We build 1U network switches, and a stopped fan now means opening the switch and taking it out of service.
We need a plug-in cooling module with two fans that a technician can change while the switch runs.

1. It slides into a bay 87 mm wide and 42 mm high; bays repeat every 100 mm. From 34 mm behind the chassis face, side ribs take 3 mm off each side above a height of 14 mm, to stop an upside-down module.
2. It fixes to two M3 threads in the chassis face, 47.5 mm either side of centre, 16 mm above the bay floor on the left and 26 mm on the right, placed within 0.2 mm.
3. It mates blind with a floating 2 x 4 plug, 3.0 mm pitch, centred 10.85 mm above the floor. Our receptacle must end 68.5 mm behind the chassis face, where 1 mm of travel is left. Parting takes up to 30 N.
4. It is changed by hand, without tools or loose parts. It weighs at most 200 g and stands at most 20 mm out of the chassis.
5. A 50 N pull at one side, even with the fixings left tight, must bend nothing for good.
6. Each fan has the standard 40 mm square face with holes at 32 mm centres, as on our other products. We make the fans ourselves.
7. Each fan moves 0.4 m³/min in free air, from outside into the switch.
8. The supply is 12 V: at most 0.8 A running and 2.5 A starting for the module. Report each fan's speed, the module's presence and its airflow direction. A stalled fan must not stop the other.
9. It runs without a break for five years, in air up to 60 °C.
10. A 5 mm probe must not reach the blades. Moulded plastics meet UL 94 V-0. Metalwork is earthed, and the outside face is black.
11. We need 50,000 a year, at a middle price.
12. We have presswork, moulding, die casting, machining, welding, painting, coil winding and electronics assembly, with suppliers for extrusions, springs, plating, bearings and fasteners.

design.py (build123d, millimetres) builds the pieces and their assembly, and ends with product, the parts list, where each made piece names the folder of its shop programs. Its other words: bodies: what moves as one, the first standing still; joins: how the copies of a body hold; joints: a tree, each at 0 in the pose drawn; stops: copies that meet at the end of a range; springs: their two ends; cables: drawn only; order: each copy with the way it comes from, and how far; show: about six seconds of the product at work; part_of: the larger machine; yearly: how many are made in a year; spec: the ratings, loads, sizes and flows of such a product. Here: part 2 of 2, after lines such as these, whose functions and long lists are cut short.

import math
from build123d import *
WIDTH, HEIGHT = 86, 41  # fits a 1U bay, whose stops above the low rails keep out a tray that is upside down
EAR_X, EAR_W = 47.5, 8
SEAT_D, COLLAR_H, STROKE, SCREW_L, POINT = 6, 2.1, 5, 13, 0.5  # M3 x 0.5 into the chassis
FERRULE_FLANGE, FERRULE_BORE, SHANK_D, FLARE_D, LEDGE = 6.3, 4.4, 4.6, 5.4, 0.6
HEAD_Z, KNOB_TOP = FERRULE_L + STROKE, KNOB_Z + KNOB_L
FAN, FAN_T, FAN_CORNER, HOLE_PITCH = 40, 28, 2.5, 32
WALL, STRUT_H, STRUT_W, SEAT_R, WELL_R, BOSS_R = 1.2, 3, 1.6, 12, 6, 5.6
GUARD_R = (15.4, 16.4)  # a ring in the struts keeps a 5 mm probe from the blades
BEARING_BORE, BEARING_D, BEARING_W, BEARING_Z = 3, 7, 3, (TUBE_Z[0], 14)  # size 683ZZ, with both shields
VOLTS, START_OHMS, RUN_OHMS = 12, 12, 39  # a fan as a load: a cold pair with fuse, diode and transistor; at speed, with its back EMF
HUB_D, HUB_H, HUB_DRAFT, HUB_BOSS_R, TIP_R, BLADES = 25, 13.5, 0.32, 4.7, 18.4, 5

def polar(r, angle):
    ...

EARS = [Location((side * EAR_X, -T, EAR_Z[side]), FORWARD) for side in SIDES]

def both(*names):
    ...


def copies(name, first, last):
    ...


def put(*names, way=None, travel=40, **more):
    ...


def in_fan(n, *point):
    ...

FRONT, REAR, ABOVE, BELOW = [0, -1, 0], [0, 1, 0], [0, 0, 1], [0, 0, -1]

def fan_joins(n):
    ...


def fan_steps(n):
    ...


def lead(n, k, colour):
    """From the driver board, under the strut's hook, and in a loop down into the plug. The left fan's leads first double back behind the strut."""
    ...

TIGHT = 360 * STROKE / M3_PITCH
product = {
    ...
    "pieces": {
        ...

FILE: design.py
        "Front screw": {"bought": "thread-forming binding head screw for plastics 3 x 10", "material": "steel", "finish": "blackened steel", "grams": 0.8,
                        "threads": [{"male": True, "d": 3, "pitch": -1.27, "from": [0, 0, 0], "to": [0, 0, -10]}]},
        "Handle screw": {"bought": "ISO7045 M3x35", "finish": "nickel"},
        "Board screw": {"bought": "ISO7045 M3x6", "finish": "nickel"},
        "Washer": {"bought": "ISO7089 M3"},
        "Lock washer": {"bought": "spring lock washer M3, DIN 127 B, 3.1 x 6.2 x 0.8", "material": "spring steel", "finish": "nickel", "grams": 0.1},
        "Standoff": {"bought": "STANDOFF M3x4"},
        "Docking connector": {"bought": "right-angle blind-mate receptacle, 2 x 4, 3.0 mm pitch, 5 A", "material": "nylon", "finish": "#38383c plastic", "grams": 2},
        "Fan header": {"bought": "friction-lock header, 3 pins, 2.54 mm pitch", "material": "nylon", "finish": "#eadcc6 plastic", "grams": 0.4},
        "Fan plug": {"bought": "crimp plug housing with contacts, 3 ways, 2.54 mm pitch", "material": "nylon", "finish": "#eadcc6 plastic", "grams": 0.5},
    },
    "bodies": {
        "tray": [],
        **{f"rotor {n}": [f"{name}-{n}" for name in ("Impeller", "Bushing", "Rotor cup", "Magnet", "Hub putty", "Rim putty", "Shaft", "Preload spring", "Clip")]
           + [f"Bearing inner ring-{k}" for k in (2 * n - 1, 2 * n)] for n in (1, 2)},
        **{f"thumbscrew {n}": [f"Knob-{n}", f"Captive screw-{n}"] for n in (1, 2)},
    },
    "joins": [
        ["Shelf-1", "Carrier-1", "weld"],  # two spot welds in each rail
        *[[standoff, "Shelf-1", "press"] for standoff in copies("Standoff", 1, 3)],
        *[[ferrule, "Carrier-1", "stake"] for ferrule in both("Ferrule")],
        *[[f"Captive screw-{n}", f"Knob-{n}", "press"] for n in (1, 2)],  # knurled, and squared by the shoulder
        *[[part, "Interface board-1", "solder"] for part in ("Docking connector-1", *both("Fan header"))],
        *[[f"Fan plug-{n}", f"Fan header-{n}", "press"] for n in (1, 2)],  # held by sprung contacts and a friction ramp
        ["Airflow label-1", "Carrier-1", "glue"], ["Type label-1", "Carrier-1", "glue"],
        *fan_joins(1), *fan_joins(2),
    ],
    "joints": [
        *[{"name": f"fan {n}", "type": "hinge", "on": "tray", "moves": f"rotor {n}", "at": in_fan(n, 0, 0, BEARING_Z[1]), "axis": FRONT} for n in (1, 2)],
        *[{"name": f"screw {n}", "type": "turn-slide", "on": "tray", "moves": f"thumbscrew {n}", "at": list(EARS[n - 1].position), "axis": REAR,
           "range": [0, STROKE]} for n in (1, 2)],  # free as drawn; in the chassis, the thread ties slide to turn
    ],
    "stops": [{"joint": f"screw {n}.slide", "at": at, "between": [f"{piece}-{n}", f"Ferrule-{n}"]} for n in (1, 2) for at, piece in ((0, "Knob"), (STROKE, "Captive screw"))],
    "springs": [{"copy": f"Knob spring-{n}", "from": ["tray", list((ear * Pos(0, 0, LEDGE)).position)], "to": [f"thumbscrew {n}", list((ear * Pos(0, 0, HEAD_Z)).position)]}
                for n, ear in enumerate(EARS, 1)],
    "cables": [lead(n, k, colour) for n in (1, 2) for k, colour in ((-1, "black"), (0, "#2a86d6"), (1, "#d62850"))],
    "order": [
        *fan_steps(1), *fan_steps(2),
        *[{"group": f"knob {n}", "steps": [put(f"Knob-{n}"), put(f"Captive screw-{n}", way=REAR)]} for n in (1, 2)],
        *[{"group": f"thumbscrew {n}", "steps": [put(f"Ferrule-{n}"), put(f"Knob spring-{n}", way=FRONT), put(f"@knob {n}", way=FRONT)]} for n in (1, 2)],
        {"group": "shelf", "steps": [put("Shelf-1"), put(*copies("Standoff", 1, 3), way=BELOW)]},
        {"group": "board", "steps": [put("Interface board-1"), put("Docking connector-1", *both("Fan header"), way=ABOVE)]},
        put("Carrier-1"), put("@shelf", way=BELOW), put("@thumbscrew 1", way=FRONT), put("@thumbscrew 2", way=FRONT),
        put("@fan 1", way=ABOVE, travel=50), put("@fan 2", way=ABOVE, travel=50), put(*copies("Front screw", 1, 4), way=FRONT), put(*both("Handle"), way=FRONT),
        *[put(*copies(name, 1, 4), way=REAR, travel=70) for name in ("Washer", "Lock washer", "Handle screw")],
        put("@board", way=ABOVE), *[put(*copies(name, 5, 7), way=ABOVE) for name in ("Washer", "Lock washer")], put(*copies("Board screw", 1, 3), way=ABOVE),
        put(*both("Fan plug"), way=ABOVE), put("Airflow label-1", way=FRONT), put("Type label-1", way=[1, 0, 0]),
    ],
    "spec": {"volts": VOLTS, "watts": 7.5, "size": [2 * EAR_X + EAR_W, None, HEIGHT], "grams": 172, "mates": [["Captive screw-1", "M3"], ["Captive screw-2", "M3"]],
             "loads": [{"on": copy, "newtons": force, "way": FRONT} for copy, force in (("Handle-1", 100), ("Docking connector-1", 50), ("Ferrule-2", 25))],
             "flows": [{"of": "air", "in": in_fan(n, 0, TIP_R - 4, FAN_T - 0.5), "out": in_fan(n, *polar((SEAT_R + GUARD_R[0]) / 2, 45), 1)} for n in (1, 2)]},

    "show": [
        {"move": {"screw 1.slide": STROKE, "screw 2.slide": STROKE, "screw 1.turn": TIGHT, "screw 2.turn": TIGHT}, "seconds": 2},
        {"move": {"fan 1": 2160, "fan 2": 2160}, "seconds": 3, "steady": True},
        {"move": {"screw 1.slide": 0, "screw 2.slide": 0, "screw 1.turn": 0, "screw 2.turn": 0}, "seconds": 1.5},
    ],
}
